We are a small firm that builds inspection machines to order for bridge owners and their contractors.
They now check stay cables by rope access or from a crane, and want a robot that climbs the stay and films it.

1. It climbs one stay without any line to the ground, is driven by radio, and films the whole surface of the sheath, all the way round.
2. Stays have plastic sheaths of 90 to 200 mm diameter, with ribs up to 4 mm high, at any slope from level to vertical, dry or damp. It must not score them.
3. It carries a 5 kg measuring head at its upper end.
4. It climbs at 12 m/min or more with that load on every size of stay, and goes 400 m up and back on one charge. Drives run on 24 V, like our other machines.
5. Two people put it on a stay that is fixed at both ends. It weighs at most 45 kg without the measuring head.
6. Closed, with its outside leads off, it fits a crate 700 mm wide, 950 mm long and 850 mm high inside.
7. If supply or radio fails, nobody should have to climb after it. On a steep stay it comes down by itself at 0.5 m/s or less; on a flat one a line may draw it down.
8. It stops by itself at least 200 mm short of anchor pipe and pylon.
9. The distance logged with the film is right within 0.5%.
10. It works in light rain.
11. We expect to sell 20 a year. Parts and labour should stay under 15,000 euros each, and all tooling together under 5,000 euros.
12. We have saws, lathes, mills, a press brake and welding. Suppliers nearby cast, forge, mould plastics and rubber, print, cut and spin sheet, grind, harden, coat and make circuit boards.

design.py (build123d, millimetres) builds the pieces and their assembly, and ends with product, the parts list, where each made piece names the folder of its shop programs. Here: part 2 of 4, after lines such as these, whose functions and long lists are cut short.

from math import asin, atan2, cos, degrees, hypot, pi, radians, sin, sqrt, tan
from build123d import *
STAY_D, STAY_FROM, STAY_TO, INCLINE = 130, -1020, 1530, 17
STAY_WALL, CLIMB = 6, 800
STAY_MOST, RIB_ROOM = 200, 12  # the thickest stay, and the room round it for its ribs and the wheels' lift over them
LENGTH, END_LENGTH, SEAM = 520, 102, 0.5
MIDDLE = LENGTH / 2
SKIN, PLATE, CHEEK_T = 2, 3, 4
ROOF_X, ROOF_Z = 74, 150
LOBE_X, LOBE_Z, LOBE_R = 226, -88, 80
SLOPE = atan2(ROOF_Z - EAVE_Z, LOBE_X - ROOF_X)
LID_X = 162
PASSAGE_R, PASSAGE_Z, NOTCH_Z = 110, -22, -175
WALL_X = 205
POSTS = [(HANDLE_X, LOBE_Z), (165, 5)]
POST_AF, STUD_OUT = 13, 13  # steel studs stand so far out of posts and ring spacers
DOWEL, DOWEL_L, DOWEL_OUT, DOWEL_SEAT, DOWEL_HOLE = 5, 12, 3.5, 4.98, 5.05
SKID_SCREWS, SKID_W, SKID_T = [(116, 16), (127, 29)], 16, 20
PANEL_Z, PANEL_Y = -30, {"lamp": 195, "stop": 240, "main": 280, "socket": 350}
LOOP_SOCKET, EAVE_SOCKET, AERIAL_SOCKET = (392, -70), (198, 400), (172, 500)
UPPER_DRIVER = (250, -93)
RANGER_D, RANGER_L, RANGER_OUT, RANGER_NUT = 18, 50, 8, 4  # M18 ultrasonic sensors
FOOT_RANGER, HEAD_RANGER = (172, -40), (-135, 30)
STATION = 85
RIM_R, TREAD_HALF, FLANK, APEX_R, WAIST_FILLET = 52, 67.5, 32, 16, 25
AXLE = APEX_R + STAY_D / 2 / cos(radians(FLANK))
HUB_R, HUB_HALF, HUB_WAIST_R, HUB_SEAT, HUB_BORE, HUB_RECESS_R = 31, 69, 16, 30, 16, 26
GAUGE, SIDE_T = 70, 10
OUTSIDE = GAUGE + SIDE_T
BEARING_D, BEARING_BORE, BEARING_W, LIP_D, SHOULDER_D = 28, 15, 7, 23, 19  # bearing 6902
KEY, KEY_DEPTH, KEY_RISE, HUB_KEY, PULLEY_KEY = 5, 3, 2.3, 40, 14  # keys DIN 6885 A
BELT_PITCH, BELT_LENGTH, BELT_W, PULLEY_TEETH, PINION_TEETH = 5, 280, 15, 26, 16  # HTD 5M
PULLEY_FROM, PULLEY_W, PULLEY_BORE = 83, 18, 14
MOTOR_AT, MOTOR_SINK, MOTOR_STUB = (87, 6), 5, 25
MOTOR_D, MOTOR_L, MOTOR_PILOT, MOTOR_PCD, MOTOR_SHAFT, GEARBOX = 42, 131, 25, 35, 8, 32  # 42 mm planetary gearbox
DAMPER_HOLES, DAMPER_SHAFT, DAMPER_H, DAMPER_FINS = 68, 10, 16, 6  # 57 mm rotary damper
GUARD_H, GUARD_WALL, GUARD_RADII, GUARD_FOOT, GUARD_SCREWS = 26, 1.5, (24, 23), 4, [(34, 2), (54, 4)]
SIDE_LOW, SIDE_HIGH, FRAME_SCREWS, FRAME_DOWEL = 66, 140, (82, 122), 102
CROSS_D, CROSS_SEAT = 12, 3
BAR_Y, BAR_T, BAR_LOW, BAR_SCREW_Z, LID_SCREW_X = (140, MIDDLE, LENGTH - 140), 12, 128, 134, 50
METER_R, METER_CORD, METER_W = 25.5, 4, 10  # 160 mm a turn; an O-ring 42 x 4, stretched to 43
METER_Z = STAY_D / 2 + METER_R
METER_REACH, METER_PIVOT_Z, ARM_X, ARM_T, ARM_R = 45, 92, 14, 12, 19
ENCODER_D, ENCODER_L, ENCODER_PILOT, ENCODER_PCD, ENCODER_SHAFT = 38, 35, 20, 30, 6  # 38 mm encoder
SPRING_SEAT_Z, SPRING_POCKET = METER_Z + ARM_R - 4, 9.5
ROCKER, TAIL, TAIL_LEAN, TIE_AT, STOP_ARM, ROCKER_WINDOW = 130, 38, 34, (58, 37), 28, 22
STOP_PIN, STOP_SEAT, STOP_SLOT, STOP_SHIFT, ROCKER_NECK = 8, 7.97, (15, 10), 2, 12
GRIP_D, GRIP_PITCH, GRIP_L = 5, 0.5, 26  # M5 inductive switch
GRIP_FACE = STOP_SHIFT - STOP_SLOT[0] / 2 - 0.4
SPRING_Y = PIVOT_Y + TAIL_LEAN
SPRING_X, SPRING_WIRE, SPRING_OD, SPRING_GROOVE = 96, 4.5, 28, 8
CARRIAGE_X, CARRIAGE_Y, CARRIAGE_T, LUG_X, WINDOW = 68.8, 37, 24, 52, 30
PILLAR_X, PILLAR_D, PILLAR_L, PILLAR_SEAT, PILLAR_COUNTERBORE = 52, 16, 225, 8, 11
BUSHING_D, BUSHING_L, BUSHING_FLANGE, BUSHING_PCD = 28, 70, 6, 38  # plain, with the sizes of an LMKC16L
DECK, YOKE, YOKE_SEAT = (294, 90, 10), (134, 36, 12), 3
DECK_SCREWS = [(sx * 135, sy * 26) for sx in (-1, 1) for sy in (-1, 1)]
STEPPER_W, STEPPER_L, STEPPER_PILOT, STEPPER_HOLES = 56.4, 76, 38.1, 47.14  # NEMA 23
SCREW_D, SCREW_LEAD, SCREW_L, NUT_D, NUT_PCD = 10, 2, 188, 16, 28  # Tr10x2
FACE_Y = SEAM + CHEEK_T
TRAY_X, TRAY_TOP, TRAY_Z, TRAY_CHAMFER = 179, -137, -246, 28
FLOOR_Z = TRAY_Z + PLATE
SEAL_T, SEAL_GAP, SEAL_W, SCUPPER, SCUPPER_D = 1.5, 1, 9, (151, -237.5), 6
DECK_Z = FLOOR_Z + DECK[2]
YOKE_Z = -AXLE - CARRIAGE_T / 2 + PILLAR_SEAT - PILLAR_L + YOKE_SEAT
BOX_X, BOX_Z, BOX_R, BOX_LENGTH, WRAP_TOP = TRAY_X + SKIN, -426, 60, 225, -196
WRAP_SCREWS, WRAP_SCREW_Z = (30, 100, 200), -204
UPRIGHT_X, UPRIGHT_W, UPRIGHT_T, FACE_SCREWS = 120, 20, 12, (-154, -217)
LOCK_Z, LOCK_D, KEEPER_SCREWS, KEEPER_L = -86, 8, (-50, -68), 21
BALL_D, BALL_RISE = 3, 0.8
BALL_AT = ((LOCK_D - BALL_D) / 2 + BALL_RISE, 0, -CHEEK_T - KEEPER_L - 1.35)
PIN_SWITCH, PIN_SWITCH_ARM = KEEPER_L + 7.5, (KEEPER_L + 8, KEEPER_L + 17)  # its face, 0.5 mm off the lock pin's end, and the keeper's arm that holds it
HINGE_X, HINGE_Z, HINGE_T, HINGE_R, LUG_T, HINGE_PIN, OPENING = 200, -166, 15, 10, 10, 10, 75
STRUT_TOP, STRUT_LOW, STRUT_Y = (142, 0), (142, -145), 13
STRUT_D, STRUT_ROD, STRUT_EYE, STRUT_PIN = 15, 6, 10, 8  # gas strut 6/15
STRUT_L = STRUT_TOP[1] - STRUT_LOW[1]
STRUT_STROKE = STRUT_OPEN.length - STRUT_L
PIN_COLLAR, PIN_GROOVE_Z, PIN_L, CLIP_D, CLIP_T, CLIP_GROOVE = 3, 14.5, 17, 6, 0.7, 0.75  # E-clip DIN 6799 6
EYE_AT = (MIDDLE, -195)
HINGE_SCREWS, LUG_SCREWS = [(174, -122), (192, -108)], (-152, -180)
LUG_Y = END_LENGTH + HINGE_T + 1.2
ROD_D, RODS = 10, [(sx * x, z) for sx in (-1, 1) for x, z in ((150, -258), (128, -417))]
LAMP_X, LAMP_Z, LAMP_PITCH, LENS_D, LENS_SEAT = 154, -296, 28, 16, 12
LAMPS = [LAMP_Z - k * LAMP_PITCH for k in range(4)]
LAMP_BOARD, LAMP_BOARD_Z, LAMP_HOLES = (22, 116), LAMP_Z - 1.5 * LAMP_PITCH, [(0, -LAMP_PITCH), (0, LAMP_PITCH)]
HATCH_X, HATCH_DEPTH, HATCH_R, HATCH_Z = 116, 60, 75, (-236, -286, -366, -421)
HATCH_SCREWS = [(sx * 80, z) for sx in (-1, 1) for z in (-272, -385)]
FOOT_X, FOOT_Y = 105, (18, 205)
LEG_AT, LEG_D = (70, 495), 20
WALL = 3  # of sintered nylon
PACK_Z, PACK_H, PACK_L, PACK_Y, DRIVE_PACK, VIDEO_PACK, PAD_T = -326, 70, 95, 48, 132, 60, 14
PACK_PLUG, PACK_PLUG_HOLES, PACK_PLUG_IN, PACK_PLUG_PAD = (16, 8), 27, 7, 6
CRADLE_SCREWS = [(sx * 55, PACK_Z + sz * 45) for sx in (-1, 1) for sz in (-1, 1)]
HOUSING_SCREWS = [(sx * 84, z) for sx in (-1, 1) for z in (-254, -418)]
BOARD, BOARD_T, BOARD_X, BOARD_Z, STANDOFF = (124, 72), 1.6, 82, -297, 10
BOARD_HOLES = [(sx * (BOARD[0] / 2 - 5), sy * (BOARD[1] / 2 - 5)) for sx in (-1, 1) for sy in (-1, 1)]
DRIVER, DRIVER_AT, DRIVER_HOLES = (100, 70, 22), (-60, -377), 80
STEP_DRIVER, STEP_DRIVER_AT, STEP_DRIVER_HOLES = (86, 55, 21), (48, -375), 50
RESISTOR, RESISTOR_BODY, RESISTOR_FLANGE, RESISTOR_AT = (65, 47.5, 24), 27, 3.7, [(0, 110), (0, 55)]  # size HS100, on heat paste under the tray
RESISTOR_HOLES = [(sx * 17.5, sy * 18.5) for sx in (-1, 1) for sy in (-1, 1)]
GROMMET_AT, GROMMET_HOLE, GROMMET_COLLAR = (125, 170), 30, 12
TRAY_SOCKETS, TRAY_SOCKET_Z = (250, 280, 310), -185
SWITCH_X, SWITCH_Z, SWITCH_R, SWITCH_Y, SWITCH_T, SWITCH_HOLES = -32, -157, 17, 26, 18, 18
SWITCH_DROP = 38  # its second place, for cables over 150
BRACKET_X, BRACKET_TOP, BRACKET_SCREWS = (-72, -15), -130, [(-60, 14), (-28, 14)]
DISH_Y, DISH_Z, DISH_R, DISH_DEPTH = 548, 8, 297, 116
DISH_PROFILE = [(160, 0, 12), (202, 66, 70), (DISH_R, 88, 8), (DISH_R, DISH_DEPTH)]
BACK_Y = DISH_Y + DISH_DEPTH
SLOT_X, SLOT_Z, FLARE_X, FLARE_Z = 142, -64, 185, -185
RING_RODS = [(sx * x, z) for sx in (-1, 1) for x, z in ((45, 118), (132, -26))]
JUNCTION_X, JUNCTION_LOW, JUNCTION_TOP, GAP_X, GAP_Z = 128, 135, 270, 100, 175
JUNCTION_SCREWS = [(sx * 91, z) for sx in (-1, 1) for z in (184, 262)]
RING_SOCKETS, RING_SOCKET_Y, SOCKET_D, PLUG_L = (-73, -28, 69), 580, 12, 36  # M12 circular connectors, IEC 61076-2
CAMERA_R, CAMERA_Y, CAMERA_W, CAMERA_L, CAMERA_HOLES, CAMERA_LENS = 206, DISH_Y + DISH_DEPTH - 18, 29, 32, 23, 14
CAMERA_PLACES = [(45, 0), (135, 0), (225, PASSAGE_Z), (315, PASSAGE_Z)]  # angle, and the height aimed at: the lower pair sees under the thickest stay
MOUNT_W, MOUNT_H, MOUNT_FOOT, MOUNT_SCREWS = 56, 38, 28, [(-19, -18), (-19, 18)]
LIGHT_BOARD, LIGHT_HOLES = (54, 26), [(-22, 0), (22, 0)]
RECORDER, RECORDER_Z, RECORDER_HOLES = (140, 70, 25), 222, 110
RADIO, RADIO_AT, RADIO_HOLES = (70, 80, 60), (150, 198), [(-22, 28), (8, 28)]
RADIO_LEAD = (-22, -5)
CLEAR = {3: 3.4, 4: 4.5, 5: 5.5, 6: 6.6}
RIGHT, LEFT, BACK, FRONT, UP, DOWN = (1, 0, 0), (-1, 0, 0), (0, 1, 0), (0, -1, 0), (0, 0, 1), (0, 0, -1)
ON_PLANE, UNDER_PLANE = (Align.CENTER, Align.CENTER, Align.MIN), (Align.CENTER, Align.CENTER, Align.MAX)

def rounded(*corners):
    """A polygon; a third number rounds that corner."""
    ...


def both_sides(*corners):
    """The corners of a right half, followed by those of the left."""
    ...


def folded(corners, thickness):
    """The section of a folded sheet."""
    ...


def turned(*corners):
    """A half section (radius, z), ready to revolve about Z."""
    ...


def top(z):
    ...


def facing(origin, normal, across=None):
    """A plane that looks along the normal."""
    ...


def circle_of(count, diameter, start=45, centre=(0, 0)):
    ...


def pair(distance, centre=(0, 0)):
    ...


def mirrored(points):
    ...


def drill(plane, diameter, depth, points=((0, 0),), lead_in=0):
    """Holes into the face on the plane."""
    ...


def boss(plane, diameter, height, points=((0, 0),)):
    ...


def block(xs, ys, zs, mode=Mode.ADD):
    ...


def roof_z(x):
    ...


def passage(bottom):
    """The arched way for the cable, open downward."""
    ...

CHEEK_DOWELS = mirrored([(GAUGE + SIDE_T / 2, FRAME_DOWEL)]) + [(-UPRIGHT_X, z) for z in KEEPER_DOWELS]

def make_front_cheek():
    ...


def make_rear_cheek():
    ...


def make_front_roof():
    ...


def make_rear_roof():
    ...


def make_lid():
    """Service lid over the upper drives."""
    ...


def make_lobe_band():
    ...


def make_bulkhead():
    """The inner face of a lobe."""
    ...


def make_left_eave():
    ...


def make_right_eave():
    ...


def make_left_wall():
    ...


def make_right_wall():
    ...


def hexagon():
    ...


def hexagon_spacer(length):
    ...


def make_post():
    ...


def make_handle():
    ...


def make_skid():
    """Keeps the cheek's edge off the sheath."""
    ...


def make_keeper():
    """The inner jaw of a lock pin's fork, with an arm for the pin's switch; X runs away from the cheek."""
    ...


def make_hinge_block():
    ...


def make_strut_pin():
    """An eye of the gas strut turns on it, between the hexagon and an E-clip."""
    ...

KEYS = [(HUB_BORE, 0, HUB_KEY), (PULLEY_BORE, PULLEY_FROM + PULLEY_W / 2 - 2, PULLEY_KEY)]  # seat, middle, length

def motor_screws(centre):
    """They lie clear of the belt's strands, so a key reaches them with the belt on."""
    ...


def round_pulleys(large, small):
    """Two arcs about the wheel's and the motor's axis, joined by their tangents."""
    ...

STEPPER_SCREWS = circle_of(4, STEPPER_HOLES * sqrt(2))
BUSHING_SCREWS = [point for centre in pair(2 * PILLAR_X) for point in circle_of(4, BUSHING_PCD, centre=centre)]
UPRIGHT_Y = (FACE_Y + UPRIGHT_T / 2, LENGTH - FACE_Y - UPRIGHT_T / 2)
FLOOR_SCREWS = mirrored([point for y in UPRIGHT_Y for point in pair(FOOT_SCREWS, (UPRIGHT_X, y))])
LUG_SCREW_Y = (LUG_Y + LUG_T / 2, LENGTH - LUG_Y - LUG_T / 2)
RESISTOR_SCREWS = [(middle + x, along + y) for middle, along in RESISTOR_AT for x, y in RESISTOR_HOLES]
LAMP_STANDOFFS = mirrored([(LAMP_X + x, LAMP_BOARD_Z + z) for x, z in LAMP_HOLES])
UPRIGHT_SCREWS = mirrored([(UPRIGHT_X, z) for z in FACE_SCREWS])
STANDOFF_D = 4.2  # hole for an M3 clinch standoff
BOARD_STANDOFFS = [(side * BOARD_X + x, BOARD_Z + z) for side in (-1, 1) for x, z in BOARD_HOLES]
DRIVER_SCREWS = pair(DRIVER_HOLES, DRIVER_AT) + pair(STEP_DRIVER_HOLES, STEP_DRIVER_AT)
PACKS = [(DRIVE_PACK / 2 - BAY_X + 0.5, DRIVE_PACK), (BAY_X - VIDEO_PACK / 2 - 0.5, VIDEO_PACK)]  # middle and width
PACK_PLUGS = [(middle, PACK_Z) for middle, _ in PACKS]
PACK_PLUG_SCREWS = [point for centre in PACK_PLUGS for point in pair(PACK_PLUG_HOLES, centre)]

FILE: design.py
def make_lens():
    with BuildPart() as part:
        seat = LENS_SEAT / 2 - 0.05
        revolve(turned((0, -CHEEK_T), (seat - 0.3, -CHEEK_T), (seat, 0.3 - CHEEK_T), (seat, 0), (LENS_D / 2, 0), (LENS_D / 2, 4, 3), (0, 4)), Axis.Z)
    return part.part


def make_switch_bracket():
    """Drawn as it lies in the robot; its upper edge is dished round the thickest stay."""
    back, (left, right) = SWITCH_Y + PLATE, BRACKET_X
    stay_z = AXLE - APEX_R - STAY_MOST / 2 / cos(radians(FLANK))
    with BuildPart() as part:
        extrude(Plane.YZ.offset(left) * folded([(FACE_Y + 2, FLOOR_Z), (back, FLOOR_Z, 2 * PLATE), (back, BRACKET_TOP)], PLATE), right - left, dir=RIGHT)
        drill(top(FLOOR_Z + PLATE), 3, PLATE, BRACKET_SCREWS)
        face = facing((0, SWITCH_Y, 0), FRONT)
        drill(face, STAY_MOST + 2 * RIB_ROOM, PLATE, [(0, stay_z)])
        drill(face, 3, PLATE, pair(SWITCH_HOLES, (SWITCH_X, SWITCH_Z)) + pair(SWITCH_HOLES, (SWITCH_X, SWITCH_Z - SWITCH_DROP)))
        drill(face, 7, PLATE, [(left + 10, z) for z in (-146, -161)])  # for cable ties
    return part.part


# ======== Camera ring; z runs up the cable in the dish, and down it in the back plate and the junction box
def ring_slot():
    """The ring is lowered over the cable; the slot widens where a hand reaches the rear lock pin."""
    with BuildSketch() as sketch:
        add(passage(-DISH_R))
        add(rounded(*both_sides((PASSAGE_R, SLOT_Z + 12), (SLOT_X, SLOT_Z, 12), (SLOT_X, -DISH_R - 30))))
    return sketch.sketch


def dish_section():
    return folded([(0, 0), *DISH_PROFILE], SKIN)


def dish_openings():
    """The slot, and the gap for the junction box."""
    return [Pos(0, -DISH_Z) * ring_slot(), rounded(*both_sides((GAP_X, DISH_R + 30), (GAP_X, GAP_Z - DISH_Z, 10)))]


def make_dish():
    with BuildPart() as part:
        revolve(Plane.XZ * dish_section(), Axis.Z)
        for opening in dish_openings():
            extrude(opening, DISH_DEPTH, dir=UP, mode=Mode.SUBTRACT)
        drill(top(SKIN), CLEAR[6], SKIN, [(x, z - DISH_Z) for x, z in RING_RODS])
    return part.part


def make_ring_spacer():
    with BuildPart() as part:
        extrude(hexagon(), DISH_Y - LENGTH)
        drill(top(DISH_Y - LENGTH), 6, DISH_Y - LENGTH)
    return part.part


def make_ring_rod():
    return hexagon_spacer(DISH_DEPTH - SKIN)


def round_ring(points, angle, height):
    return [tuple(Vector(CAMERA_R + x, y).rotate(Axis.Z, angle) + (0, height))[:2] for x, y in points]


MOUNT_HOLES = [point for place in CAMERA_PLACES for point in round_ring(MOUNT_SCREWS, *place)]
RADIO_SCREWS = mirrored([(RADIO_AT[0] + x, RADIO_AT[1] + z) for x, z in RADIO_HOLES])
RADIO_WAYS = mirrored([(RADIO_AT[0] + RADIO_LEAD[0], RADIO_AT[1] + RADIO_LEAD[1])])


def make_ring_back():
    with BuildPart() as part:
        with BuildSketch():
            with Locations((0, DISH_Z)):
                Circle(DISH_R)
            add(passage(-DISH_R), mode=Mode.SUBTRACT)
            add(rounded(*both_sides((PASSAGE_R, FLARE_Z), (FLARE_X, -DISH_R))), mode=Mode.SUBTRACT)
            with Locations(*mirrored([(UPRIGHT_X, LOCK_Z - 10)])):
                Circle(22, mode=Mode.SUBTRACT)  # a finger reaches the rear lock pin
            add(rounded(*both_sides((GAP_X, DISH_R + DISH_Z), (GAP_X, JUNCTION_TOP))), mode=Mode.SUBTRACT)
        extrude(amount=PLATE)
        face = top(PLATE)
        drill(face, CLEAR[6], PLATE, RING_RODS)
        drill(face, CLEAR[4], PLATE, JUNCTION_SCREWS + RADIO_SCREWS + pair(RECORDER_HOLES, (0, RECORDER_Z)))
        drill(face, CLEAR[3], PLATE, MOUNT_HOLES)
        drill(face, 12, PLATE, RADIO_WAYS)
        drill(face, RANGER_D + 0.3, PLATE, [HEAD_RANGER])
    return part.part


def make_junction_box():
    """Scribed to the dish; its neck reaches through to the back plate, at z = 0."""
    front, neck, low = DISH_DEPTH + SEAM + WALL, GAP_X - SEAM, GAP_Z + SEAM
    scribe = [(r + SEAM, DISH_DEPTH + SEAM - z, *radius) for r, z, *radius in DISH_PROFILE]
    with BuildPart() as part:
        extrude(rounded(*both_sides((JUNCTION_X, JUNCTION_TOP, 3), (JUNCTION_X, JUNCTION_LOW, 3))), front)
        fillet(part.faces().sort_by(Axis.Z)[-1].edges(), 2)
        block((WALL - JUNCTION_X, JUNCTION_X - WALL), (JUNCTION_LOW + WALL, JUNCTION_TOP - WALL), (0, front - WALL), Mode.SUBTRACT)
        revolve(Pos(0, DISH_Z) * turned((0, -1), (0, scribe[0][1]), *scribe[:-1], (DISH_R + SEAM, -1)), Axis((0, DISH_Z, 0), UP), mode=Mode.SUBTRACT)
        extrude(rounded(*both_sides((neck, JUNCTION_TOP), (neck, low, 10))), 45)
        block((-neck, neck), (JUNCTION_TOP - WALL, JUNCTION_TOP), (0, front - WALL))
        extrude(rounded(*both_sides((neck - WALL, JUNCTION_TOP - WALL), (neck - WALL, low + WALL, 7))), 45, mode=Mode.SUBTRACT)
        boss(top(0), 13, 14, JUNCTION_SCREWS)
        drill(facing((0, 0, 0), DOWN), 5, 10, [(x, -z) for x, z in JUNCTION_SCREWS])
        drill(facing((0, JUNCTION_TOP, BACK_Y - RING_SOCKET_Y), BACK), SOCKET_D + 0.4, WALL, [(x, 0) for x in RING_SOCKETS])
        drill(facing((neck, RECORDER_Z, 19), RIGHT), 26, 2 * neck)  # ways for the cameras' leads
    return part.part


def make_camera_mount():
    """Its foot lies on z = 0, and the camera looks along -X."""
    with BuildPart() as part:
        extrude(Plane.XZ * folded([(-MOUNT_FOOT, 0), (0, 0, 2 * PLATE), (0, MOUNT_H)], PLATE), MOUNT_W / 2, both=True)
        drill(top(PLATE), 3, PLATE, MOUNT_SCREWS)
        face = facing((0, 0, BACK_Y - CAMERA_Y), RIGHT)
        drill(face, CAMERA_LENS + 0.5, PLATE)
        drill(face, CLEAR[3], PLATE, pair(CAMERA_HOLES))
        drill(face, STANDOFF_D, PLATE, LIGHT_HOLES)
    return part.part


# ======== Circuit boards
def bare_board(size, holes, window=0):
    with BuildPart() as part:
        Box(*size, BOARD_T, align=ON_PLANE)
        drill(top(BOARD_T), 3.2, BOARD_T, holes)
        if window:
            drill(top(BOARD_T), window, BOARD_T)
    return part.part


def make_power_board():
    return bare_board(BOARD, BOARD_HOLES)


def make_control_board():
    return bare_board(BOARD, BOARD_HOLES)


def make_lamp_board():
    return bare_board(LAMP_BOARD, LAMP_HOLES)


def make_light_board():
    return bare_board(LIGHT_BOARD, LIGHT_HOLES, CAMERA_LENS + 1)


# ======== Bought parts
def ring(bore, outside, height):
    with BuildPart() as part:
        Cylinder(outside / 2, height, align=ON_PLANE)
        drill(top(height), bore, height)
    return part.part


def socket_recess(z, across, depth):
    with BuildPart() as part:
        with BuildSketch(top(z)):
            RegularPolygon(across / 2, 6, major_radius=False)
        extrude(amount=-depth)
    return part.part


def screw(standard, size, length):
    """ISO 7380 button, ISO 4762 cap, ISO 10642 countersunk or ISO 4026 set screw."""
    r = size / 2
    button = {3: 2.85, 4: 3.8, 5: 4.75, 6: 5.25}[size]
    cap = {3: 2.75, 4: 3.5, 5: 4.25, 6: 5}[size]
    head = {"ISO7380": [(r, 0), (button, 0), (button, 0.1 * size), (0.78 * button, 0.36 * size), (0.45 * button, 0.55 * size), (0, 0.55 * size)],
            "ISO4762": [(r, 0), (cap, 0), (cap, 0.9 * size), (cap - 0.1 * size, size), (0, size)],
            "ISO10642": [(r, -0.62 * size), (1.12 * size, 0), (0, 0)],
            "ISO4026": [(r, 0), (0, 0)]}[standard]
    with BuildPart() as part:
        revolve(turned((0, -length), (0.78 * r, -length), (r, 0.22 * r - length), *head), Axis.Z)
        add(socket_recess(head[-1][1], (0.5 if standard == "ISO4026" else 0.62) * size, 0.35 * size), mode=Mode.SUBTRACT)
    return part.part


def nut(bore, across, height):
    with BuildPart() as part:
        with BuildSketch():
            RegularPolygon(across / 2, 6, major_radius=False)
            Circle(bore / 2, mode=Mode.SUBTRACT)
        extrude(amount=height)
    return part.part


def make_post_nut():
    """Its nylon ring sits in the crown."""
    with BuildPart() as part:
        add(nut(6, 10, 5.2))
        revolve(turned((3, 5.2), (4.7, 5.2), (4.7, 6.3), (4, 7), (3, 7)), Axis.Z)
    return part.part


def stepped(*steps, bore=0):
    """A round part from (diameter, from z, to z) steps."""
    with BuildPart() as part:
        for diameter, low, high in steps:
            boss(top(low), diameter, high - low)
        if bore:
            drill(top(max(step[2] for step in steps)), bore, 1000)
    return part.part


def flatted(diameter, low, high, flat_from, flat):
    with BuildPart() as part:
        boss(top(low), diameter, high - low)
        block((diameter / 2 - flat, diameter), (-diameter, diameter), (flat_from, high), Mode.SUBTRACT)
    return part.part


def make_stay_cable():
    return ring(STAY_D - 2 * STAY_WALL, STAY_D, STAY_TO - STAY_FROM)


def make_gear_motor():
    with BuildPart() as part:
        add(stepped((MOTOR_PILOT - 0.04, 0, 2), (MOTOR_D, -46, 0), (MOTOR_D - 3, -49, -46), (MOTOR_D, -116, -49), (MOTOR_D - 5, -MOTOR_L, -116)))
        drill(top(2), MOTOR_SHAFT + 0.1, 22)
        drill(top(0), 4, 9, motor_screws((0, 0)))
    return part.part


def make_motor_shaft():
    return flatted(MOTOR_SHAFT, -19.9, MOTOR_STUB, 6, 1)


def tip_radius(teeth):
    return teeth * BELT_PITCH / (2 * pi) - 0.57


def toothed(teeth):
    with BuildPart() as part:
        with BuildSketch():
            Circle(tip_radius(teeth))
            with PolarLocations(tip_radius(teeth) - 0.55, teeth):
                Circle(1.6, mode=Mode.SUBTRACT)
        extrude(amount=PULLEY_W)
    return part.part


def make_wheel_pulley():
    with BuildPart() as part:
        add(toothed(PULLEY_TEETH))
        drill(top(PULLEY_W), PULLEY_BORE, PULLEY_W)
        block((0, PULLEY_BORE / 2 + KEY_RISE), (-KEY / 2, KEY / 2), (0, PULLEY_W), Mode.SUBTRACT)
    return part.part


def make_motor_pulley():
    with BuildPart() as part:
        add(toothed(PINION_TEETH))
        for z in (0, PULLEY_W - 1):
            boss(top(z), 30, 1)
        add(flatted(MOTOR_SHAFT + 0.02, 0, PULLEY_W, 0, 1), mode=Mode.SUBTRACT)
        drill(facing((15, 0, PULLEY_W / 2), RIGHT), 3, 15)
    return part.part


def make_belt():
    large, small = tip_radius(PULLEY_TEETH), tip_radius(PINION_TEETH)
    with BuildPart() as part:
        extrude(round_pulleys(large + 1.7, small + 1.7), BELT_W)
        extrude(round_pulleys(large, small), BELT_W, mode=Mode.SUBTRACT)
    return part.part


def make_damper():
    with BuildPart() as part:
        with BuildSketch():
            Circle(28.5)
            SlotOverall(79, 11)
        extrude(amount=1.6)
        boss(top(0), 55, DAMPER_H)
        with Locations(top(DAMPER_H)):
            with PolarLocations(17.5, 16):
                Box(12, 2, DAMPER_FINS, align=ON_PLANE)
        drill(top(DAMPER_H), 18.1, DAMPER_H)
        drill(top(DAMPER_H - 2), 40.1, DAMPER_H - 4)
        drill(top(1.6), CLEAR[5], 1.6, pair(DAMPER_HOLES))
    return part.part


def make_damper_rotor():
    return stepped((18, 0.3, DAMPER_H), (40, 2.2, DAMPER_H - 2.2), bore=DAMPER_SHAFT - 0.06)


def make_dowel():
    with BuildPart() as part:
        Cylinder(DOWEL / 2, DOWEL_L, align=ON_PLANE)
        chamfer(part.edges().filter_by(GeomType.CIRCLE), 0.5)
    return part.part


def parallel_key(length):
    with BuildPart() as part:
        with BuildSketch():
            SlotOverall(length, KEY)
        extrude(amount=KEY)
    return part.part


def flanged_bush(bore, length):
    return stepped((bore + 8, 0, 1), (bore + 2.04, 1 - length, 0), bore=bore + 0.04)


def make_extension_spring():
    """Along X, with a full loop at each end."""
    coil = (SPRING_OD - SPRING_WIRE) / 2
    eye = SPRING_Y + SPRING_GROOVE / 2 - coil + SPRING_WIRE / 2
    with BuildPart() as part:
        body = eye - coil + 1
        boss(facing((-body, 0, 0), RIGHT), SPRING_OD, 2 * body)
        drill(facing((body - 2, 0, 0), RIGHT), SPRING_OD - 2 * SPRING_WIRE, 2 * body - 4)
        with Locations(*pair(2 * eye)):
            Torus(coil, SPRING_WIRE / 2)
    return part.part


def make_guide_bushing():
    with BuildPart() as part:
        with BuildSketch():
            RectangleRounded(37, 37, 5)
        extrude(amount=BUSHING_FLANGE)
        boss(top((BUSHING_FLANGE - BUSHING_L) / 2), BUSHING_D - 0.02, BUSHING_L)
        drill(top(BUSHING_L), PILLAR_D + 0.04, 2 * BUSHING_L)
        drill(top(BUSHING_FLANGE), CLEAR[4], BUSHING_FLANGE, circle_of(4, BUSHING_PCD))
    return part.part


def make_stepper():
    with BuildPart() as part:
        with BuildSketch():
            RectangleRounded(STEPPER_W, STEPPER_W, 4)
        extrude(amount=STEPPER_L)
        with BuildSketch(top(5)):
            with Locations(*STEPPER_SCREWS):
                RectangleRounded(11, 11, 3)
        extrude(amount=STEPPER_L, mode=Mode.SUBTRACT)
        drill(top(5), 5, 5, STEPPER_SCREWS)
        boss(top(-1.6), STEPPER_PILOT - 0.04, 1.6)
        drill(top(40.1), SCREW_D + 0.1, 45)
    return part.part


def make_clamp_screw():
    """A 4 mm key in its end releases the clamp of a dead robot."""
    with BuildPart() as part:
        boss(top(-SCREW_L), SCREW_D, SCREW_L + 40)
        add(socket_recess(6 - SCREW_L, 4, 6), mode=Mode.SUBTRACT)
    return part.part


def make_clamp_nut():
    with BuildPart() as part:
        add(stepped((36, 0, 4), (NUT_D - 0.04, -11, 0), bore=SCREW_D + 0.1))
        drill(top(4), 4, 4, circle_of(4, NUT_PCD))
    return part.part


def make_encoder():
    with BuildPart() as part:
        add(stepped((ENCODER_PILOT - 0.04, 0, 4), (ENCODER_D, -ENCODER_L, 0)))
        drill(top(4), ENCODER_SHAFT + 0.1, 19)
        drill(top(0), 3, 7, circle_of(3, ENCODER_PCD, 30))
    return part.part


def make_meter_tyre():
    with BuildPart() as part:
        Torus(METER_R - METER_CORD / 2, METER_CORD / 2)
    return part.part


def make_shoulder_screw():
    with BuildPart() as part:
        add(stepped((8, -13, 0), (HINGE_PIN - 0.03, 0, 12), (16, 12, 19)))
        add(socket_recess(19, 5, 3.5), mode=Mode.SUBTRACT)
    return part.part


def strut_eye(z):
    with BuildPart() as part:
        boss(facing((0, -STRUT_EYE / 2, z), BACK), 2 * STRUT_PIN, STRUT_EYE)
        drill(facing((0, STRUT_EYE / 2, z), BACK), STRUT_PIN + 0.1, STRUT_EYE)
    return part.part


STRUT_GUIDE, STRUT_MOUTH = 30 - STRUT_L, 20 - STRUT_L


def make_strut_tube():
    """Hangs from its eye, at the origin."""
    with BuildPart() as part:
        add(strut_eye(0))
        add(stepped((STRUT_ROD, -12, -6), (STRUT_D, STRUT_MOUTH, -12)))
        drill(top(-18), STRUT_D - 2.9, -18 - STRUT_GUIDE)
        drill(top(STRUT_GUIDE), STRUT_ROD + 0.1, STRUT_GUIDE - STRUT_MOUTH)
    return part.part


def make_strut_rod():
    """Its piston meets the tube's guide when the lower half is fully open."""
    piston = STRUT_GUIDE + STRUT_STROKE
    with BuildPart() as part:
        add(strut_eye(-STRUT_L))
        add(stepped((STRUT_ROD, 6 - STRUT_L, piston), (STRUT_D - 3, piston, piston + 6)))
    return part.part


def make_strut_clip():
    with BuildPart() as part:
        add(ring(CLIP_D, 12, CLIP_T))
        block((0, 6), (-2.6, 2.6), (0, CLIP_T), Mode.SUBTRACT)
    return part.part


def make_recovery_eye():
    """Its ring lies in the XZ plane."""
    with BuildPart() as part:
        add(stepped((6, -13, 0), (20, 0, 6)))
        with Locations(Pos(0, 0, 18) * Rot(90, 0, 0)):
            Torus(14, 4)
    return part.part


def make_lock_pin():
    """Its ring hangs toward -Y; the button in its head frees the ball."""
    with BuildPart() as part:
        add(stepped((LOCK_D - 0.06, -CHEEK_T - KEEPER_L - 7, 0), (12, 0, 13), (6, 13, 16)))
        with Locations((0, -14, 8)):
            Torus(14, 1.9)
        drill(facing((LOCK_D / 2, 0, BALL_AT[2]), RIGHT), BALL_D + 0.04, BALL_D + 0.1)
    return part.part


def make_lock_ball():
    """The button's spindle locks it out behind the keeper."""
    with BuildPart() as part:
        Sphere(BALL_D / 2)
    return part.part


def cased_unit(size, holes, thread=4):
    """An electronic unit with tapped holes in its base, on z = 0."""
    with BuildPart() as part:
        Box(*size, align=ON_PLANE)
        chamfer(part.edges().filter_by(Axis.Z), 2)
        drill(facing((0, 0, 0), DOWN), thread, 8, [(x, -y) for x, y in holes])
    return part.part


def finned_driver(size, holes):
    with BuildPart() as part:
        add(cased_unit(size, pair(holes)))
        with Locations(top(size[2])):
            with GridLocations(8, 1, int(size[0] // 8) - 1, 1):
                Box(4, size[1] - 20, 6, align=UNDER_PLANE, mode=Mode.SUBTRACT)
    return part.part


def make_radio():
    with BuildPart() as part:
        add(cased_unit(RADIO, mirrored(RADIO_HOLES[:1]) + mirrored(RADIO_HOLES[1:])))
        boss(top(RADIO[2]), 9, 45, [(0, -22)])
    return part.part


def make_dump_resistor():
    length, width, height = RESISTOR
    with BuildPart() as part:
        Box(length, width, RESISTOR_FLANGE, align=ON_PLANE)
        Box(length, RESISTOR_BODY, height, align=ON_PLANE)
        drill(top(RESISTOR_FLANGE), CLEAR[4], RESISTOR_FLANGE, RESISTOR_HOLES)
    return part.part


def battery(width):
    with BuildPart() as part:
        Box(width, PACK_H, PACK_L, align=ON_PLANE)
        fillet(part.edges().filter_by(Axis.Z), 8)
        Box(PACK_PLUG[0] + 0.2, PACK_PLUG[1] + 0.2, PACK_PLUG_IN + 0.5, align=ON_PLANE, mode=Mode.SUBTRACT)
    return part.part


def make_pack_plug():
    """Its flange bears on z = 0, behind the cradle's floor."""
    with BuildPart() as part:
        with BuildSketch():
            RectangleRounded(PACK_PLUG_HOLES + 9, PACK_PLUG[1] + 6, 3)
        extrude(amount=-7)
        Box(*PACK_PLUG, WALL + PACK_PLUG_PAD + PACK_PLUG_IN, align=ON_PLANE)
        drill(top(0), 3, 7, pair(PACK_PLUG_HOLES))
    return part.part


def make_camera():
    with BuildPart() as part:
        Box(CAMERA_W, CAMERA_W, CAMERA_L, align=UNDER_PLANE)
        boss(top(0), CAMERA_LENS, 19)
        drill(top(19), CAMERA_LENS - 4, 1)
        drill(top(0), 3, 7, pair(CAMERA_HOLES))
    return part.part


def make_end_switch():
    with BuildPart() as part:
        extrude(rounded(*both_sides((SWITCH_R, SWITCH_R, SWITCH_R - 1), (SWITCH_R, -34, 2))), SWITCH_T)
        whisker = facing((-3, SWITCH_R - 3, SWITCH_T / 2), (-sin(radians(18)), cos(radians(18)), 0), UP)
        boss(whisker, 8, 18)
        boss(whisker, 4, 38)
        drill(top(SWITCH_T), CLEAR[3], SWITCH_T, pair(SWITCH_HOLES))
    return part.part


def make_socket():
    return stepped((15, 0, 2), (SOCKET_D, -12, 9))


def make_plug():
    """Screws onto a socket's nose; z = 0 is the panel."""
    with BuildPart() as part:
        revolve(turned((0, 2), (7.5, 2), (7.5, 13), (7, 13), (7, 24), (5.5, PLUG_L), (0, PLUG_L)), Axis.Z)
        drill(top(9), SOCKET_D, 7)
    return part.part


def make_aerial():
    with BuildPart() as part:
        add(stepped((SOCKET_D, -12, 0), (15, 0, 13), (9, 13, 20)))
        with Locations((0, 0, 19)):
            Sphere(5)
        boss(facing((0, 0, 19), (0, -sin(SLOPE), cos(SLOPE))), 6, 26)
    return part.part


def make_stop_button():
    with BuildPart() as part:
        revolve(turned((0, -26), (8, -26), (8, 0), (9.5, 0), (9.5, 3), (6, 3), (6, 8), (12, 8), (12, 15, 5), (0, 15)), Axis.Z)
    return part.part


def make_foot():
    with BuildPart() as part:
        Cone(8.4, 10, 5, align=UNDER_PLANE)
    return part.part


def make_grommet():
    r = GROMMET_HOLE / 2
    with BuildPart() as part:
        revolve(turned((r - 3, -2), (r + 0.5, -2), (r + 1.5, 0), (r, 0), (r, PLATE), (r + 2.5, PLATE), (r + 2.5, PLATE + 2), (r, PLATE + 3),
                       (r, PLATE + GROMMET_COLLAR, 1), (r - 3, PLATE + GROMMET_COLLAR)), Axis.Z)
    return part.part


# ======== Where each copy lies in the robot's frame
def at(origin, normal, across=None):
    return facing(origin, normal, across).location


def on_end(y, points, normal=FRONT):
    """Places on a plane across the cable."""
    return [at((x, y, z), normal) for x, z in points]


def on_level(z, points, normal=UP, y=0):
    return [at((px, y + py, z), normal) for px, py in points]


def on_side(x, points, normal):
    return [at((x, y, z), normal) for y, z in points]


def on_slope(x, y):
    return at((-x, y, roof_z(x)), (-sin(SLOPE), 0, cos(SLOPE)))


def each(frames, places):
    return [frame * place for frame in frames for place in places]


def on_axle(x, normal=RIGHT, points=((0, 0),)):
    return each(AXLES, on_side(x, points, normal))


HERE, TURNED = Location(), Pos(0, LENGTH) * Rot(0, 0, 180)
ENDS = [HERE, TURNED]
AXLES = each(ENDS, [Pos(0, STATION, AXLE)]) + each(ENDS, [Pos(0, STATION, -AXLE) * Rot(0, 180, 0)])
ROCKERS = AXLES[2:]
CAMERAS = [at((0, BACK_Y, height), FRONT) * Rot(0, 0, angle) * Pos(CAMERA_R, 0) for angle, height in CAMERA_PLACES]
LENS_HEIGHT = BACK_Y - CAMERA_Y
METER_PIVOT = (MIDDLE - METER_REACH, METER_PIVOT_Z)
METER_SHAFTS = [METER_PIVOT, (MIDDLE + METER_REACH, METER_PIVOT_Z)]
ROCKER_SHAFTS = [(ROCKER, 0), TIE_AT]
ENCODER_AT = at((ARM_X + ARM_T, MIDDLE, METER_Z), LEFT, FRONT)
METER_AT = at((0, MIDDLE, METER_Z), RIGHT, FRONT)
PINIONS = on_axle(PULLEY_FROM, points=[MOTOR_AT])
WALL_Y = BOX_LENGTH - PLATE
BOARD_Y, LAMP_Y = BOX_LENGTH - STANDOFF, SEAM + STANDOFF
SKID_ANGLE = degrees(atan2(SKID_SCREWS[1][1] - SKID_SCREWS[0][1], SKID_SCREWS[1][0] - SKID_SCREWS[0][0]))
SOCKETS = (on_side(-WALL_X, [(PANEL_Y["socket"], PANEL_Z), LOOP_SOCKET], LEFT) + on_side(WALL_X, [(PANEL_Y["socket"], PANEL_Z)], RIGHT) + [on_slope(*EAVE_SOCKET)]
           + on_level(JUNCTION_TOP, [(x, RING_SOCKET_Y) for x in RING_SOCKETS]) + on_side(-TRAY_X, [(y, TRAY_SOCKET_Z) for y in TRAY_SOCKETS], LEFT))
SERVICES = {"Drive": (1, 8), "Arming": (2, 4), "Encoder": (3, 6), "Bus": (5, 9), "Video": (7, 10)}  # the sockets at the two ends of each outside lead
SOCKET_WALLS = [SKIN] * 4 + [WALL] * 3 + [PLATE] * 3
AERIAL = on_slope(*AERIAL_SOCKET)
PANEL = {name: at((-WALL_X, y, PANEL_Z), LEFT) for name, y in PANEL_Y.items()}
NUT_H = 3
LOCK_PINS = [at((-UPRIGHT_X, 0, LOCK_Z), FRONT), at((-UPRIGHT_X, LENGTH, LOCK_Z), BACK, LEFT)]
RANGERS = [(on_end(0, [FOOT_RANGER])[0], CHEEK_T), (on_end(BACK_Y + PLATE, [HEAD_RANGER], BACK)[0], PLATE)]  # place, and the wall there
STRUT_AT = Pos(STRUT_TOP[0], STRUT_Y, STRUT_TOP[1])
STRUT_PINS = on_end(CHEEK_T, [STRUT_TOP], BACK) + on_end(FACE_Y, [STRUT_LOW], BACK)
GRIP_X, GRIP_Y = -GAUGE - SIDE_T / 2, ROCKER + STOP_ARM


def slope_sheet(frame):
    return frame * at((LID_X, MIDDLE, roof_z(LID_X)), (sin(SLOPE), 0, cos(SLOPE)), (cos(SLOPE), 0, -sin(SLOPE))) * Pos(0, 0, -SKIN)


PLACES = {
    "Stay cable": [at((0, STAY_FROM, 0), BACK)],
    # Hood
    "Front cheek": on_end(CHEEK_T, [(0, 0)]),
    "Rear cheek": on_end(LENGTH, [(0, 0)]),
    "Front roof": on_end(END_LENGTH, [(0, 0)]),
    "Rear roof": on_end(LENGTH - CHEEK_T, [(0, 0)]),
    "Lid": on_end(MIDDLE, [(0, 0)]),
    "Lobe band": each(ENDS, on_end((END_LENGTH + CHEEK_T) / 2, [(LOBE_X, LOBE_Z)]) + on_end(LENGTH - (END_LENGTH + CHEEK_T) / 2, [(LOBE_X, LOBE_Z)])),

    "Bulkhead": each(ENDS, on_end(END_LENGTH, [(0, 0)]) + on_end(LENGTH - END_LENGTH + PLATE, [(0, 0)])),
    "Right eave": [slope_sheet(HERE)],
    "Left eave": [slope_sheet(TURNED)],
    "Right wall": [at((WALL_X - SKIN, 0, 0), RIGHT)],
    "Left wall": [at((-WALL_X, 0, 0), RIGHT)],
    "Handle": on_end(END_LENGTH, mirrored(POSTS[:1]), BACK),
    "Post": each(ENDS, on_end(END_LENGTH - PLATE, mirrored(POSTS))),
    "Stud": each(ENDS, on_end(END_LENGTH - PLATE + STUD_OUT, mirrored(POSTS), BACK)) + on_end(DISH_Y + STUD_OUT, RING_RODS, BACK),
    "Post nut": each(ENDS, on_end(END_LENGTH, mirrored(POSTS[1:]), BACK)),
    "Cheek screw": each(ENDS, on_end(0, mirrored(POSTS))),
    "Frame screw": each(ENDS, on_end(0, mirrored([(GAUGE + SIDE_T / 2, z) for z in FRAME_SCREWS]))),
    "Skid": each(ENDS, [place * Rot(0, 0, angle) for place, angle in zip(on_end(CHEEK_T + SKID_T, mirrored(SKID_SCREWS[:1])), (SKID_ANGLE, 180 - SKID_ANGLE))]),
    "Skid screw": each(ENDS, on_end(0, mirrored(SKID_SCREWS))),
    "Keeper": [at((-UPRIGHT_X, CHEEK_T, 0), RIGHT), at((-UPRIGHT_X, LENGTH - CHEEK_T, 0), LEFT, FRONT)],
    "Keeper screw": [at((-UPRIGHT_X, y, z), way) for y, way in ((0, FRONT), (LENGTH, BACK)) for z in KEEPER_SCREWS],
    "Dowel": on_end(CHEEK_T - DOWEL_OUT, CHEEK_DOWELS, BACK) + on_end(LENGTH - CHEEK_T + DOWEL_OUT, CHEEK_DOWELS),
    "Range sensor": [place for place, _ in RANGERS],
    "Sensor nut": [place * Pos(0, 0, z) for place, wall in RANGERS for z in (0, -wall - RANGER_NUT)],
    "Strut tube": [STRUT_AT],
    "Strut rod": [STRUT_AT],
    "Strut pin": STRUT_PINS,
    "Strut clip": each(STRUT_PINS, [Pos(0, 0, PIN_GROOVE_Z)]),
    "Strut screw": on_end(0, [STRUT_TOP]) + on_end(SEAM, [STRUT_LOW]),
    "Lock pin": LOCK_PINS,
    "Lock ball": each(LOCK_PINS, [Pos(BALL_AT)]),
    "Pin switch": each(LOCK_PINS, [at((0, 0, -CHEEK_T - PIN_SWITCH), DOWN)]),
    "Pin nut": each(LOCK_PINS, [at((0, 0, -CHEEK_T - PIN_SWITCH_ARM[1]), DOWN)]),
    "Hinge block": on_end(END_LENGTH + HINGE_T, [(0, 0)]) + on_end(LENGTH - END_LENGTH, [(0, 0)]),
    "Hinge screw": on_end(END_LENGTH - PLATE, HINGE_SCREWS) + on_end(LENGTH - END_LENGTH + PLATE, HINGE_SCREWS, BACK),
    "Hinge bolt": on_end(END_LENGTH + HINGE_T, [(HINGE_X, HINGE_Z)], BACK) + on_end(LENGTH - END_LENGTH - HINGE_T, [(HINGE_X, HINGE_Z)]),
    "Side plate": each(ENDS, [at((OUTSIDE, MIDDLE, 0), LEFT, FRONT)]),
    "Lid bar": [at((0, y, 0), FRONT) for y in BAR_Y],
    "Bar screw": each(ENDS, on_side(OUTSIDE, [(y, BAR_SCREW_Z) for y in BAR_Y], RIGHT)),
    "Lid screw": on_level(ROOF_Z, mirrored([(LID_SCREW_X, y) for y in BAR_Y])),
    "Stop button": [PANEL["stop"]],
    "Stop button nut": [PANEL["stop"] * Pos(0, 0, -SKIN - NUT_H)],
    "Main switch": [PANEL["main"]],
    "Pilot lamp": [PANEL["lamp"]],
    **{f"{service} {part}": [SOCKETS[n - 1] for n in ends] for service, ends in SERVICES.items() for part in ("socket", "plug")},
    "Panel nut": [place * Pos(0, 0, -wall - NUT_H) for place, wall in zip(SOCKETS + [AERIAL, PANEL["main"], PANEL["lamp"]], SOCKET_WALLS + [SKIN] * 3)],
    "Aerial": [AERIAL],
    # The four wheels: upper front, upper rear, lower front, lower rear
    "Tread": on_axle(0),
    "Hub": on_axle(0),
    "Wheel shaft": on_axle(0),
    "Wheel spacer": on_axle(HUB_SEAT),
    "Hub key": each(AXLES, [at((KEYS[0][1], HUB_BORE / 2 - KEY_DEPTH, 0), BACK)]),
    "Pulley key": each(AXLES, [at((KEYS[1][1], PULLEY_BORE / 2 - KEY_DEPTH, 0), BACK)]),
    "Bearing inner": each(AXLES, [at((GAUGE, 0, 0), RIGHT), at((-GAUGE, 0, 0), LEFT)]),
    "Bearing outer": each(AXLES, [at((GAUGE, 0, 0), RIGHT), at((-GAUGE, 0, 0), LEFT)]),
    "Pulley spacer": on_axle(GAUGE + BEARING_W),
    "Wheel pulley": on_axle(PULLEY_FROM),
    "Shaft washer": on_axle(PULLEY_FROM + PULLEY_W),
    "Shaft screw": on_axle(PULLEY_FROM + PULLEY_W + 2),
    "Gear motor": on_axle(GAUGE + MOTOR_SINK, points=[MOTOR_AT]),
    "Motor shaft": on_axle(GAUGE + MOTOR_SINK, points=[MOTOR_AT]),
    "Motor screw": on_axle(OUTSIDE, points=motor_screws(MOTOR_AT)),
    "Motor pulley": PINIONS,
    "Pulley set screw": each(PINIONS, [at((MOTOR_SHAFT / 2 - 1 + 6, 0, PULLEY_W / 2), RIGHT)]),
    "Belt": on_axle(PULLEY_FROM + (PULLEY_W - BELT_W) / 2),
    "Belt guard": on_axle(OUTSIDE),
    "Guard screw": on_axle(OUTSIDE + GUARD_FOOT, points=GUARD_SCREWS),
    "Damper": on_axle(-OUTSIDE, LEFT),
    "Damper rotor": on_axle(-OUTSIDE, LEFT),
    "Damper screw": on_axle(-OUTSIDE - 1.6, LEFT, pair(DAMPER_HOLES)),
    "Cross shaft": on_side(-GAUGE - CROSS_SEAT, METER_SHAFTS, RIGHT) + each(ROCKERS, on_side(-GAUGE - CROSS_SEAT, ROCKER_SHAFTS, RIGHT)),
    "Cross screw": (on_side(OUTSIDE, METER_SHAFTS, RIGHT) + on_side(-OUTSIDE, METER_SHAFTS, LEFT)
                    + each(ROCKERS, on_side(OUTSIDE, ROCKER_SHAFTS, RIGHT) + on_side(-OUTSIDE, ROCKER_SHAFTS, LEFT))),
    # Measuring wheel
    "Meter arm": on_side(ARM_X, [METER_PIVOT], RIGHT),
    "Collar": on_side(ARM_X - 0.2, [METER_PIVOT], LEFT) + on_side(ARM_X + ARM_T + 1.2, [METER_PIVOT], RIGHT),
    "Encoder": [ENCODER_AT],
    "Encoder shaft": [ENCODER_AT],
    "Encoder screw": on_side(ARM_X, circle_of(3, ENCODER_PCD, 30, (MIDDLE, METER_Z)), LEFT),
    "Meter wheel": [METER_AT],
    "Meter tyre": [METER_AT],
    "Meter set screw": [METER_AT * at((ENCODER_SHAFT / 2 - 0.51 + 5, 0, METER_W / 2 + 4), RIGHT)],
    "Meter spring": [Pos(ARM_X + ARM_T / 2, MIDDLE, SPRING_SEAT_Z)],
    # Rockers and clamp
    "Motor rocker": each(ROCKERS, [at((OUTSIDE, 0, 0), LEFT, FRONT)]),
    "Damper rocker": each(ROCKERS, [at((-OUTSIDE, 0, 0), RIGHT)]),
    "Spring pin": each(ROCKERS, [at((side * OUTSIDE, ROCKER - TAIL_LEAN, -TAIL), (side, 0, 0)) for side in (1, -1)]),
    "Grip switch": each(ROCKERS, [at((GRIP_X, GRIP_Y, GRIP_FACE), DOWN)]),
    "Grip nut": each(ROCKERS, [at((GRIP_X, GRIP_Y, -ROCKER_NECK), DOWN, BACK)]),
    "Rocker spring": [at((side * SPRING_X, MIDDLE, TAIL - AXLE), (side, 0, 0)) for side in (-1, 1)],
    "Carriage": [Pos(0, MIDDLE, -AXLE)],
    "Pivot bush": (on_side(ARM_X + ARM_T, [METER_PIVOT], RIGHT)
                   + each(ROCKERS, [at((CARRIAGE_X, ROCKER, 0), RIGHT), at((-CARRIAGE_X, ROCKER, 0), LEFT)])),
    "Stop pin": each(ROCKERS, [at((side * (CARRIAGE_X - 14), ROCKER + STOP_ARM, 0), (side, 0, 0)) for side in (1, -1)]),
    "Pillar": on_level(YOKE_Z - YOKE_SEAT, pair(2 * PILLAR_X), y=MIDDLE),
    "Pillar screw": on_level(CARRIAGE_T / 2 - AXLE - 6.5, pair(2 * PILLAR_X), y=MIDDLE),
    "Yoke": [Pos(0, MIDDLE, YOKE_Z - YOKE[2])],
    "Yoke screw": on_level(YOKE_Z - YOKE[2] + 0.03, pair(2 * PILLAR_X), DOWN, MIDDLE),
    "Clamp nut": [Pos(0, MIDDLE, YOKE_Z)],
    "Nut screw": on_level(YOKE_Z - YOKE[2] + 0.02, circle_of(4, NUT_PCD), DOWN, MIDDLE),
    "Deck": [Pos(0, MIDDLE, FLOOR_Z)],
    "Deck screw": on_level(TRAY_Z, DECK_SCREWS, DOWN, MIDDLE),
    "Guide bushing": on_level(DECK_Z, pair(2 * PILLAR_X), y=MIDDLE),
    "Bushing screw": on_level(DECK_Z + BUSHING_FLANGE, BUSHING_SCREWS, y=MIDDLE),
    "Clamp motor": [Pos(0, MIDDLE, DECK_Z)],
    "Clamp screw": [Pos(0, MIDDLE, DECK_Z)],
    "Stepper screw": on_level(DECK_Z + 5, STEPPER_SCREWS, y=MIDDLE),
    # Lower half
    "Tray": [HERE],
    "Tray seal": on_end(FACE_Y + SEAL_T, [(0, 0)]),
    "Leg": on_level(BOX_Z, mirrored([LEG_AT])),
    "Leg screw": on_level(FLOOR_Z, mirrored([LEG_AT])),
    "Recovery eye": on_side(TRAY_X, [EYE_AT], RIGHT),
    "Eye nut": on_side(TRAY_X - PLATE, [EYE_AT], LEFT),
    "Grommet": on_level(TRAY_Z, mirrored([GROMMET_AT])),
    "Hinge lug": on_end(LUG_Y + LUG_T, [(0, 0)]) + on_end(LENGTH - LUG_Y, [(0, 0)]),
    "Hinge bush": on_end(LUG_Y, [(HINGE_X, HINGE_Z)]) + on_end(LENGTH - LUG_Y, [(HINGE_X, HINGE_Z)], BACK),
    "Lug screw": on_side(TRAY_X - PLATE, [(y, z) for y in LUG_SCREW_Y for z in LUG_SCREWS], LEFT),
    "Upright": [at((UPRIGHT_X, y + UPRIGHT_T / 2, 0), FRONT) for y in UPRIGHT_Y],
    "Lock tongue": [at((-UPRIGHT_X, FACE_Y + UPRIGHT_T, 0), FRONT), at((-UPRIGHT_X, LENGTH - FACE_Y - UPRIGHT_T, 0), BACK, LEFT)],
    "Floor screw": on_level(TRAY_Z, FLOOR_SCREWS, DOWN),
    "Face plate": on_end(FACE_Y, [(0, 0)]),
    "Tail plate": on_end(LENGTH - FACE_Y + PLATE, [(0, 0)]),
    "Face screw": on_end(SEAM, UPRIGHT_SCREWS) + on_end(LENGTH - FACE_Y + PLATE, UPRIGHT_SCREWS, BACK),
    "Switch bracket": [HERE],
    "Bracket screw": on_level(TRAY_Z, BRACKET_SCREWS, DOWN),
    "End switch": on_end(SWITCH_Y, [(SWITCH_X, SWITCH_Z)]),
    "Switch screw": on_end(SWITCH_Y - SWITCH_T, pair(SWITCH_HOLES, (SWITCH_X, SWITCH_Z))),
    "White lens": on_end(SEAM, mirrored([(LAMP_X, z) for z in LAMPS[:3]])),
    "Red lens": on_end(SEAM, mirrored([(LAMP_X, LAMPS[3])])),
    "Lamp board": on_end(LAMP_Y + BOARD_T, mirrored([(LAMP_X, LAMP_BOARD_Z)])),
    "Box rod": on_end(FACE_Y, RODS, BACK),
    "Rod screw": on_end(SEAM, RODS) + on_end(BOX_LENGTH, RODS, BACK),
    "Back wall": on_end(BOX_LENGTH, [(0, 0)]),
    "Control board": on_end(BOARD_Y, [(-BOARD_X, BOARD_Z)]),
    "Power board": on_end(BOARD_Y, [(BOARD_X, BOARD_Z)]),
    "Standoff": (on_end(SEAM, LAMP_STANDOFFS, BACK) + on_end(BOX_LENGTH, BOARD_STANDOFFS)
                 + each(CAMERAS, on_side(0, [(y, LENS_HEIGHT) for y, _ in LIGHT_HOLES], LEFT))),
    "Board screw": (on_end(LAMP_Y + BOARD_T, LAMP_STANDOFFS, BACK) + on_end(BOARD_Y - BOARD_T, BOARD_STANDOFFS)
                    + each(CAMERAS, on_side(-STANDOFF - BOARD_T, [(y, LENS_HEIGHT) for y, _ in LIGHT_HOLES], LEFT))),
    "Motor driver": on_side(SKIN - WALL_X, [UPPER_DRIVER], RIGHT) + on_end(WALL_Y, [DRIVER_AT]),
    "Stepper driver": on_end(WALL_Y, [STEP_DRIVER_AT]),
    "Driver screw": on_side(-WALL_X, pair(DRIVER_HOLES, UPPER_DRIVER), LEFT) + on_end(BOX_LENGTH, DRIVER_SCREWS, BACK),
    "Dump resistor": on_level(TRAY_Z, RESISTOR_AT, DOWN),
    "Resistor screw": on_level(TRAY_Z - RESISTOR_FLANGE, RESISTOR_SCREWS, DOWN),
    "Screw housing": on_end(BOX_LENGTH, [(0, 0)]),
    "Battery cradle": on_end(FACE_Y, [(0, 0)]),
    "Insert": on_end(FACE_Y, CRADLE_SCREWS) + on_end(BOX_LENGTH, HOUSING_SCREWS) + on_end(BACK_Y, JUNCTION_SCREWS, BACK),
    "Insert screw": on_end(SEAM, CRADLE_SCREWS) + on_end(WALL_Y, HOUSING_SCREWS) + on_end(BACK_Y + PLATE, JUNCTION_SCREWS, BACK),
    "Pack plug": on_end(PACK_Y + PACK_PLUG_PAD + WALL, PACK_PLUGS),
    "Pack plug screw": on_end(PACK_Y + PACK_PLUG_PAD, PACK_PLUG_SCREWS),
    "Drive battery": on_end(PACK_Y, [(PACKS[0][0], PACK_Z)]),
    "Video battery": on_end(PACK_Y, [(PACKS[1][0], PACK_Z)]),
    "Battery pad": on_end(SEAM - HATCH_DEPTH + WALL + PAD_T, [(0, PACK_Z)]),
    "Battery hatch": on_end(SEAM, [(0, 0)]),
    "Hatch screw": on_end(SEAM - 4, HATCH_SCREWS),
    "Box wrap": [HERE],
    "Wrap screw": [at((side * BOX_X, y, WRAP_SCREW_Z), (side, 0, 0)) for side in (1, -1) for y in WRAP_SCREWS],
    "Foot": on_level(BOX_Z, mirrored([(FOOT_X, y) for y in FOOT_Y]) + mirrored([LEG_AT])),
    # Camera ring
    "Ring spacer": on_end(DISH_Y, RING_RODS),
    "Ring rod": on_end(DISH_Y + SKIN, RING_RODS, BACK),
    "Ring screw": on_end(LENGTH - CHEEK_T, RING_RODS) + on_end(BACK_Y + PLATE, RING_RODS, BACK),
    "Dish": [at((0, DISH_Y, DISH_Z), BACK, LEFT)],
    "Ring back": on_end(BACK_Y + PLATE, [(0, 0)]),
    "Junction box": on_end(BACK_Y, [(0, 0)]),
    "Camera mount": CAMERAS,
    "Mount screw": on_end(BACK_Y + PLATE, MOUNT_HOLES, BACK),
    "Camera": each(CAMERAS, [at((0, 0, LENS_HEIGHT), LEFT)]),
    "Camera screw": each(CAMERAS, on_side(-PLATE, pair(CAMERA_HOLES, (0, LENS_HEIGHT)), LEFT)),
    "Light board": each(CAMERAS, [at((-STANDOFF, 0, LENS_HEIGHT), LEFT)]),
    "Recorder": on_end(BACK_Y, [(0, RECORDER_Z)]),
    "Radio": [at((x, BACK_Y + PLATE, z), BACK, LEFT) for x, z in mirrored([RADIO_AT])],
    "Unit screw": on_end(BACK_Y + PLATE, pair(RECORDER_HOLES, (0, RECORDER_Z)), BACK) + on_end(BACK_Y, RADIO_SCREWS),
}

# All go in with medium threadlocker, those of the hatch excepted
SCREWS = {
    "Cheek screw": ("ISO7380", 6, 16), "Frame screw": ("ISO7380", 5, 16), "Skid screw": ("ISO7380", 4, 16), "Keeper screw": ("ISO7380", 4, 16),
    "Hinge screw": ("ISO4762", 5, 16), "Bar screw": ("ISO7380", 5, 20), "Lid screw": ("ISO7380", 4, 10), "Shaft screw": ("ISO7380", 5, 12),
    "Motor screw": ("ISO7380", 4, 12), "Pulley set screw": ("ISO4026", 3, 6), "Damper screw": ("ISO7380", 5, 10), "Cross screw": ("ISO7380", 6, 16),
    "Encoder screw": ("ISO7380", 3, 16), "Meter set screw": ("ISO4026", 3, 5), "Pillar screw": ("ISO4762", 6, 20), "Yoke screw": ("ISO10642", 6, 20),
    "Nut screw": ("ISO10642", 4, 16), "Deck screw": ("ISO7380", 5, 12), "Bushing screw": ("ISO4762", 4, 12), "Stepper screw": ("ISO4762", 4, 12),
    "Lug screw": ("ISO7380", 5, 12), "Floor screw": ("ISO7380", 5, 12), "Face screw": ("ISO7380", 5, 12), "Bracket screw": ("ISO7380", 3, 6),
    "Switch screw": ("ISO4762", 3, 25), "Rod screw": ("ISO7380", 5, 12), "Board screw": ("ISO7380", 3, 6), "Driver screw": ("ISO7380", 4, 8),
    "Resistor screw": ("ISO7380", 4, 8), "Insert screw": ("ISO7380", 4, 10), "Hatch screw": ("ISO4762", 4, 8), "Wrap screw": ("ISO7380", 3, 6),
    "Ring screw": ("ISO7380", 6, 16), "Mount screw": ("ISO7380", 3, 6), "Camera screw": ("ISO7380", 3, 8), "Unit screw": ("ISO7380", 4, 8),
    "Guard screw": ("ISO4762", 4, 12), "Stud": ("ISO4026", 6, 25), "Strut screw": ("ISO7380", 5, 12), "Leg screw": ("ISO7380", 6, 12),
    "Pack plug screw": ("ISO7380", 3, 8),
}

TILT = Rot(INCLINE, 0, 0)
WORLD = Pos(0, 0, -(TILT * Pos(0, FOOT_Y[0] - 8.4, BOX_Z - 5)).position.Z) * TILT


def placed(name, piece=None):
    piece = piece or screw(*SCREWS[name])
    return [WORLD * place * piece for place in PLACES[name]]


def point(*xyz, frame=HERE):
    return [round(value, 3) for value in (WORLD * frame * Pos(*xyz)).position]


def way(direction, frame=HERE):
    return [round(value, 6) for value in (WORLD * frame * Pos(*direction)).position - (WORLD * frame).position]


def copies(*names):
    """Every copy of these pieces; a name with a number is that copy alone."""
    return [f"{name}-{k + 1}" if name in PLACES else name for name in names for k in range(len(PLACES.get(name, [0])))]


def some(name, *numbers):
    return [f"{name}-{number}" for number in numbers]


def share(k, *names, of=4):
    """The copies that belong to the k-th of several like units."""
    return [copy for name in names for copy in copies(name)[(k - 1) * len(PLACES[name]) // of:k * len(PLACES[name]) // of]]


def connectors(part, *numbers):
    """The sockets or plugs at these places."""
    return [f"{service} {part}-{ends.index(n) + 1}" for n in numbers for service, ends in SERVICES.items() if n in ends]


def place_of(copy):
    name, _, number = copy.rpartition("-")
    return PLACES[name][int(number) - 1]


def put(what, direction=None, travel=40, frame=HERE):
    """One step of assembly; with no direction, each copy comes from its own +Z side, or from its -Z side where travel is negative."""
    what = copies(what) if isinstance(what, str) else what
    if direction:
        return [{"put": what, "from": way(direction, frame), "travel": travel}]
    steps = {}
    for copy in what:
        steps.setdefault(tuple(way(UP if travel > 0 else DOWN, place_of(copy))), []).append(copy)
    return [{"put": together, "from": list(direction), "travel": abs(travel)} for direction, together in steps.items()]


def first(copy):
    return [{"put": [copy]}]


def group(name, *steps):
    return [{"group": name, "steps": sum(steps, [])}]


if __name__ == "__main__":
    assembly = Compound(children=[
        *placed("Stay cable", make_stay_cable()),  # Stay cable
        *placed("Front cheek", make_front_cheek()),  # Front cheek
        *placed("Rear cheek", make_rear_cheek()),  # Rear cheek
        *placed("Front roof", make_front_roof()),  # Front roof
        *placed("Rear roof", make_rear_roof()),  # Rear roof
        *placed("Lid", make_lid()),  # Lid
        *placed("Lobe band", make_lobe_band()),  # Lobe band
        *placed("Bulkhead", make_bulkhead()),  # Bulkhead
        *placed("Right eave", make_right_eave()),  # Right eave
        *placed("Left eave", make_left_eave()),  # Left eave
        *placed("Right wall", make_right_wall()),  # Right wall
        *placed("Left wall", make_left_wall()),  # Left wall
        *placed("Handle", make_handle()),  # Handle
        *placed("Post", make_post()),  # Post
        *placed("Stud"),  # Stud
        *placed("Post nut", make_post_nut()),  # Post nut
        *placed("Cheek screw"),  # Cheek screw
        *placed("Frame screw"),  # Frame screw
        *placed("Skid", make_skid()),  # Skid
        *placed("Skid screw"),  # Skid screw
        *placed("Keeper", make_keeper()),  # Keeper
        *placed("Keeper screw"),  # Keeper screw
        *placed("Dowel", make_dowel()),  # Dowel
        *placed("Range sensor", stepped((RANGER_D, RANGER_OUT - RANGER_L, RANGER_OUT))),  # Range sensor
        *placed("Sensor nut", nut(RANGER_D, 24, RANGER_NUT)),  # Sensor nut
        *placed("Strut tube", make_strut_tube()),  # Strut tube
        *placed("Strut rod", make_strut_rod()),  # Strut rod
        *placed("Strut pin", make_strut_pin()),  # Strut pin
        *placed("Strut clip", make_strut_clip()),  # Strut clip
        *placed("Strut screw"),  # Strut screw
        *placed("Lock pin", make_lock_pin()),  # Lock pin
        *placed("Lock ball", make_lock_ball()),  # Lock ball
        *placed("Pin switch", stepped((GRIP_D, 0, GRIP_L))),  # Pin switch
        *placed("Pin nut", nut(GRIP_D, 8, 2.5)),  # Pin nut
        *placed("Hinge block", make_hinge_block()),  # Hinge block
        *placed("Hinge screw"),  # Hinge screw
        *placed("Hinge bolt", make_shoulder_screw()),  # Hinge bolt
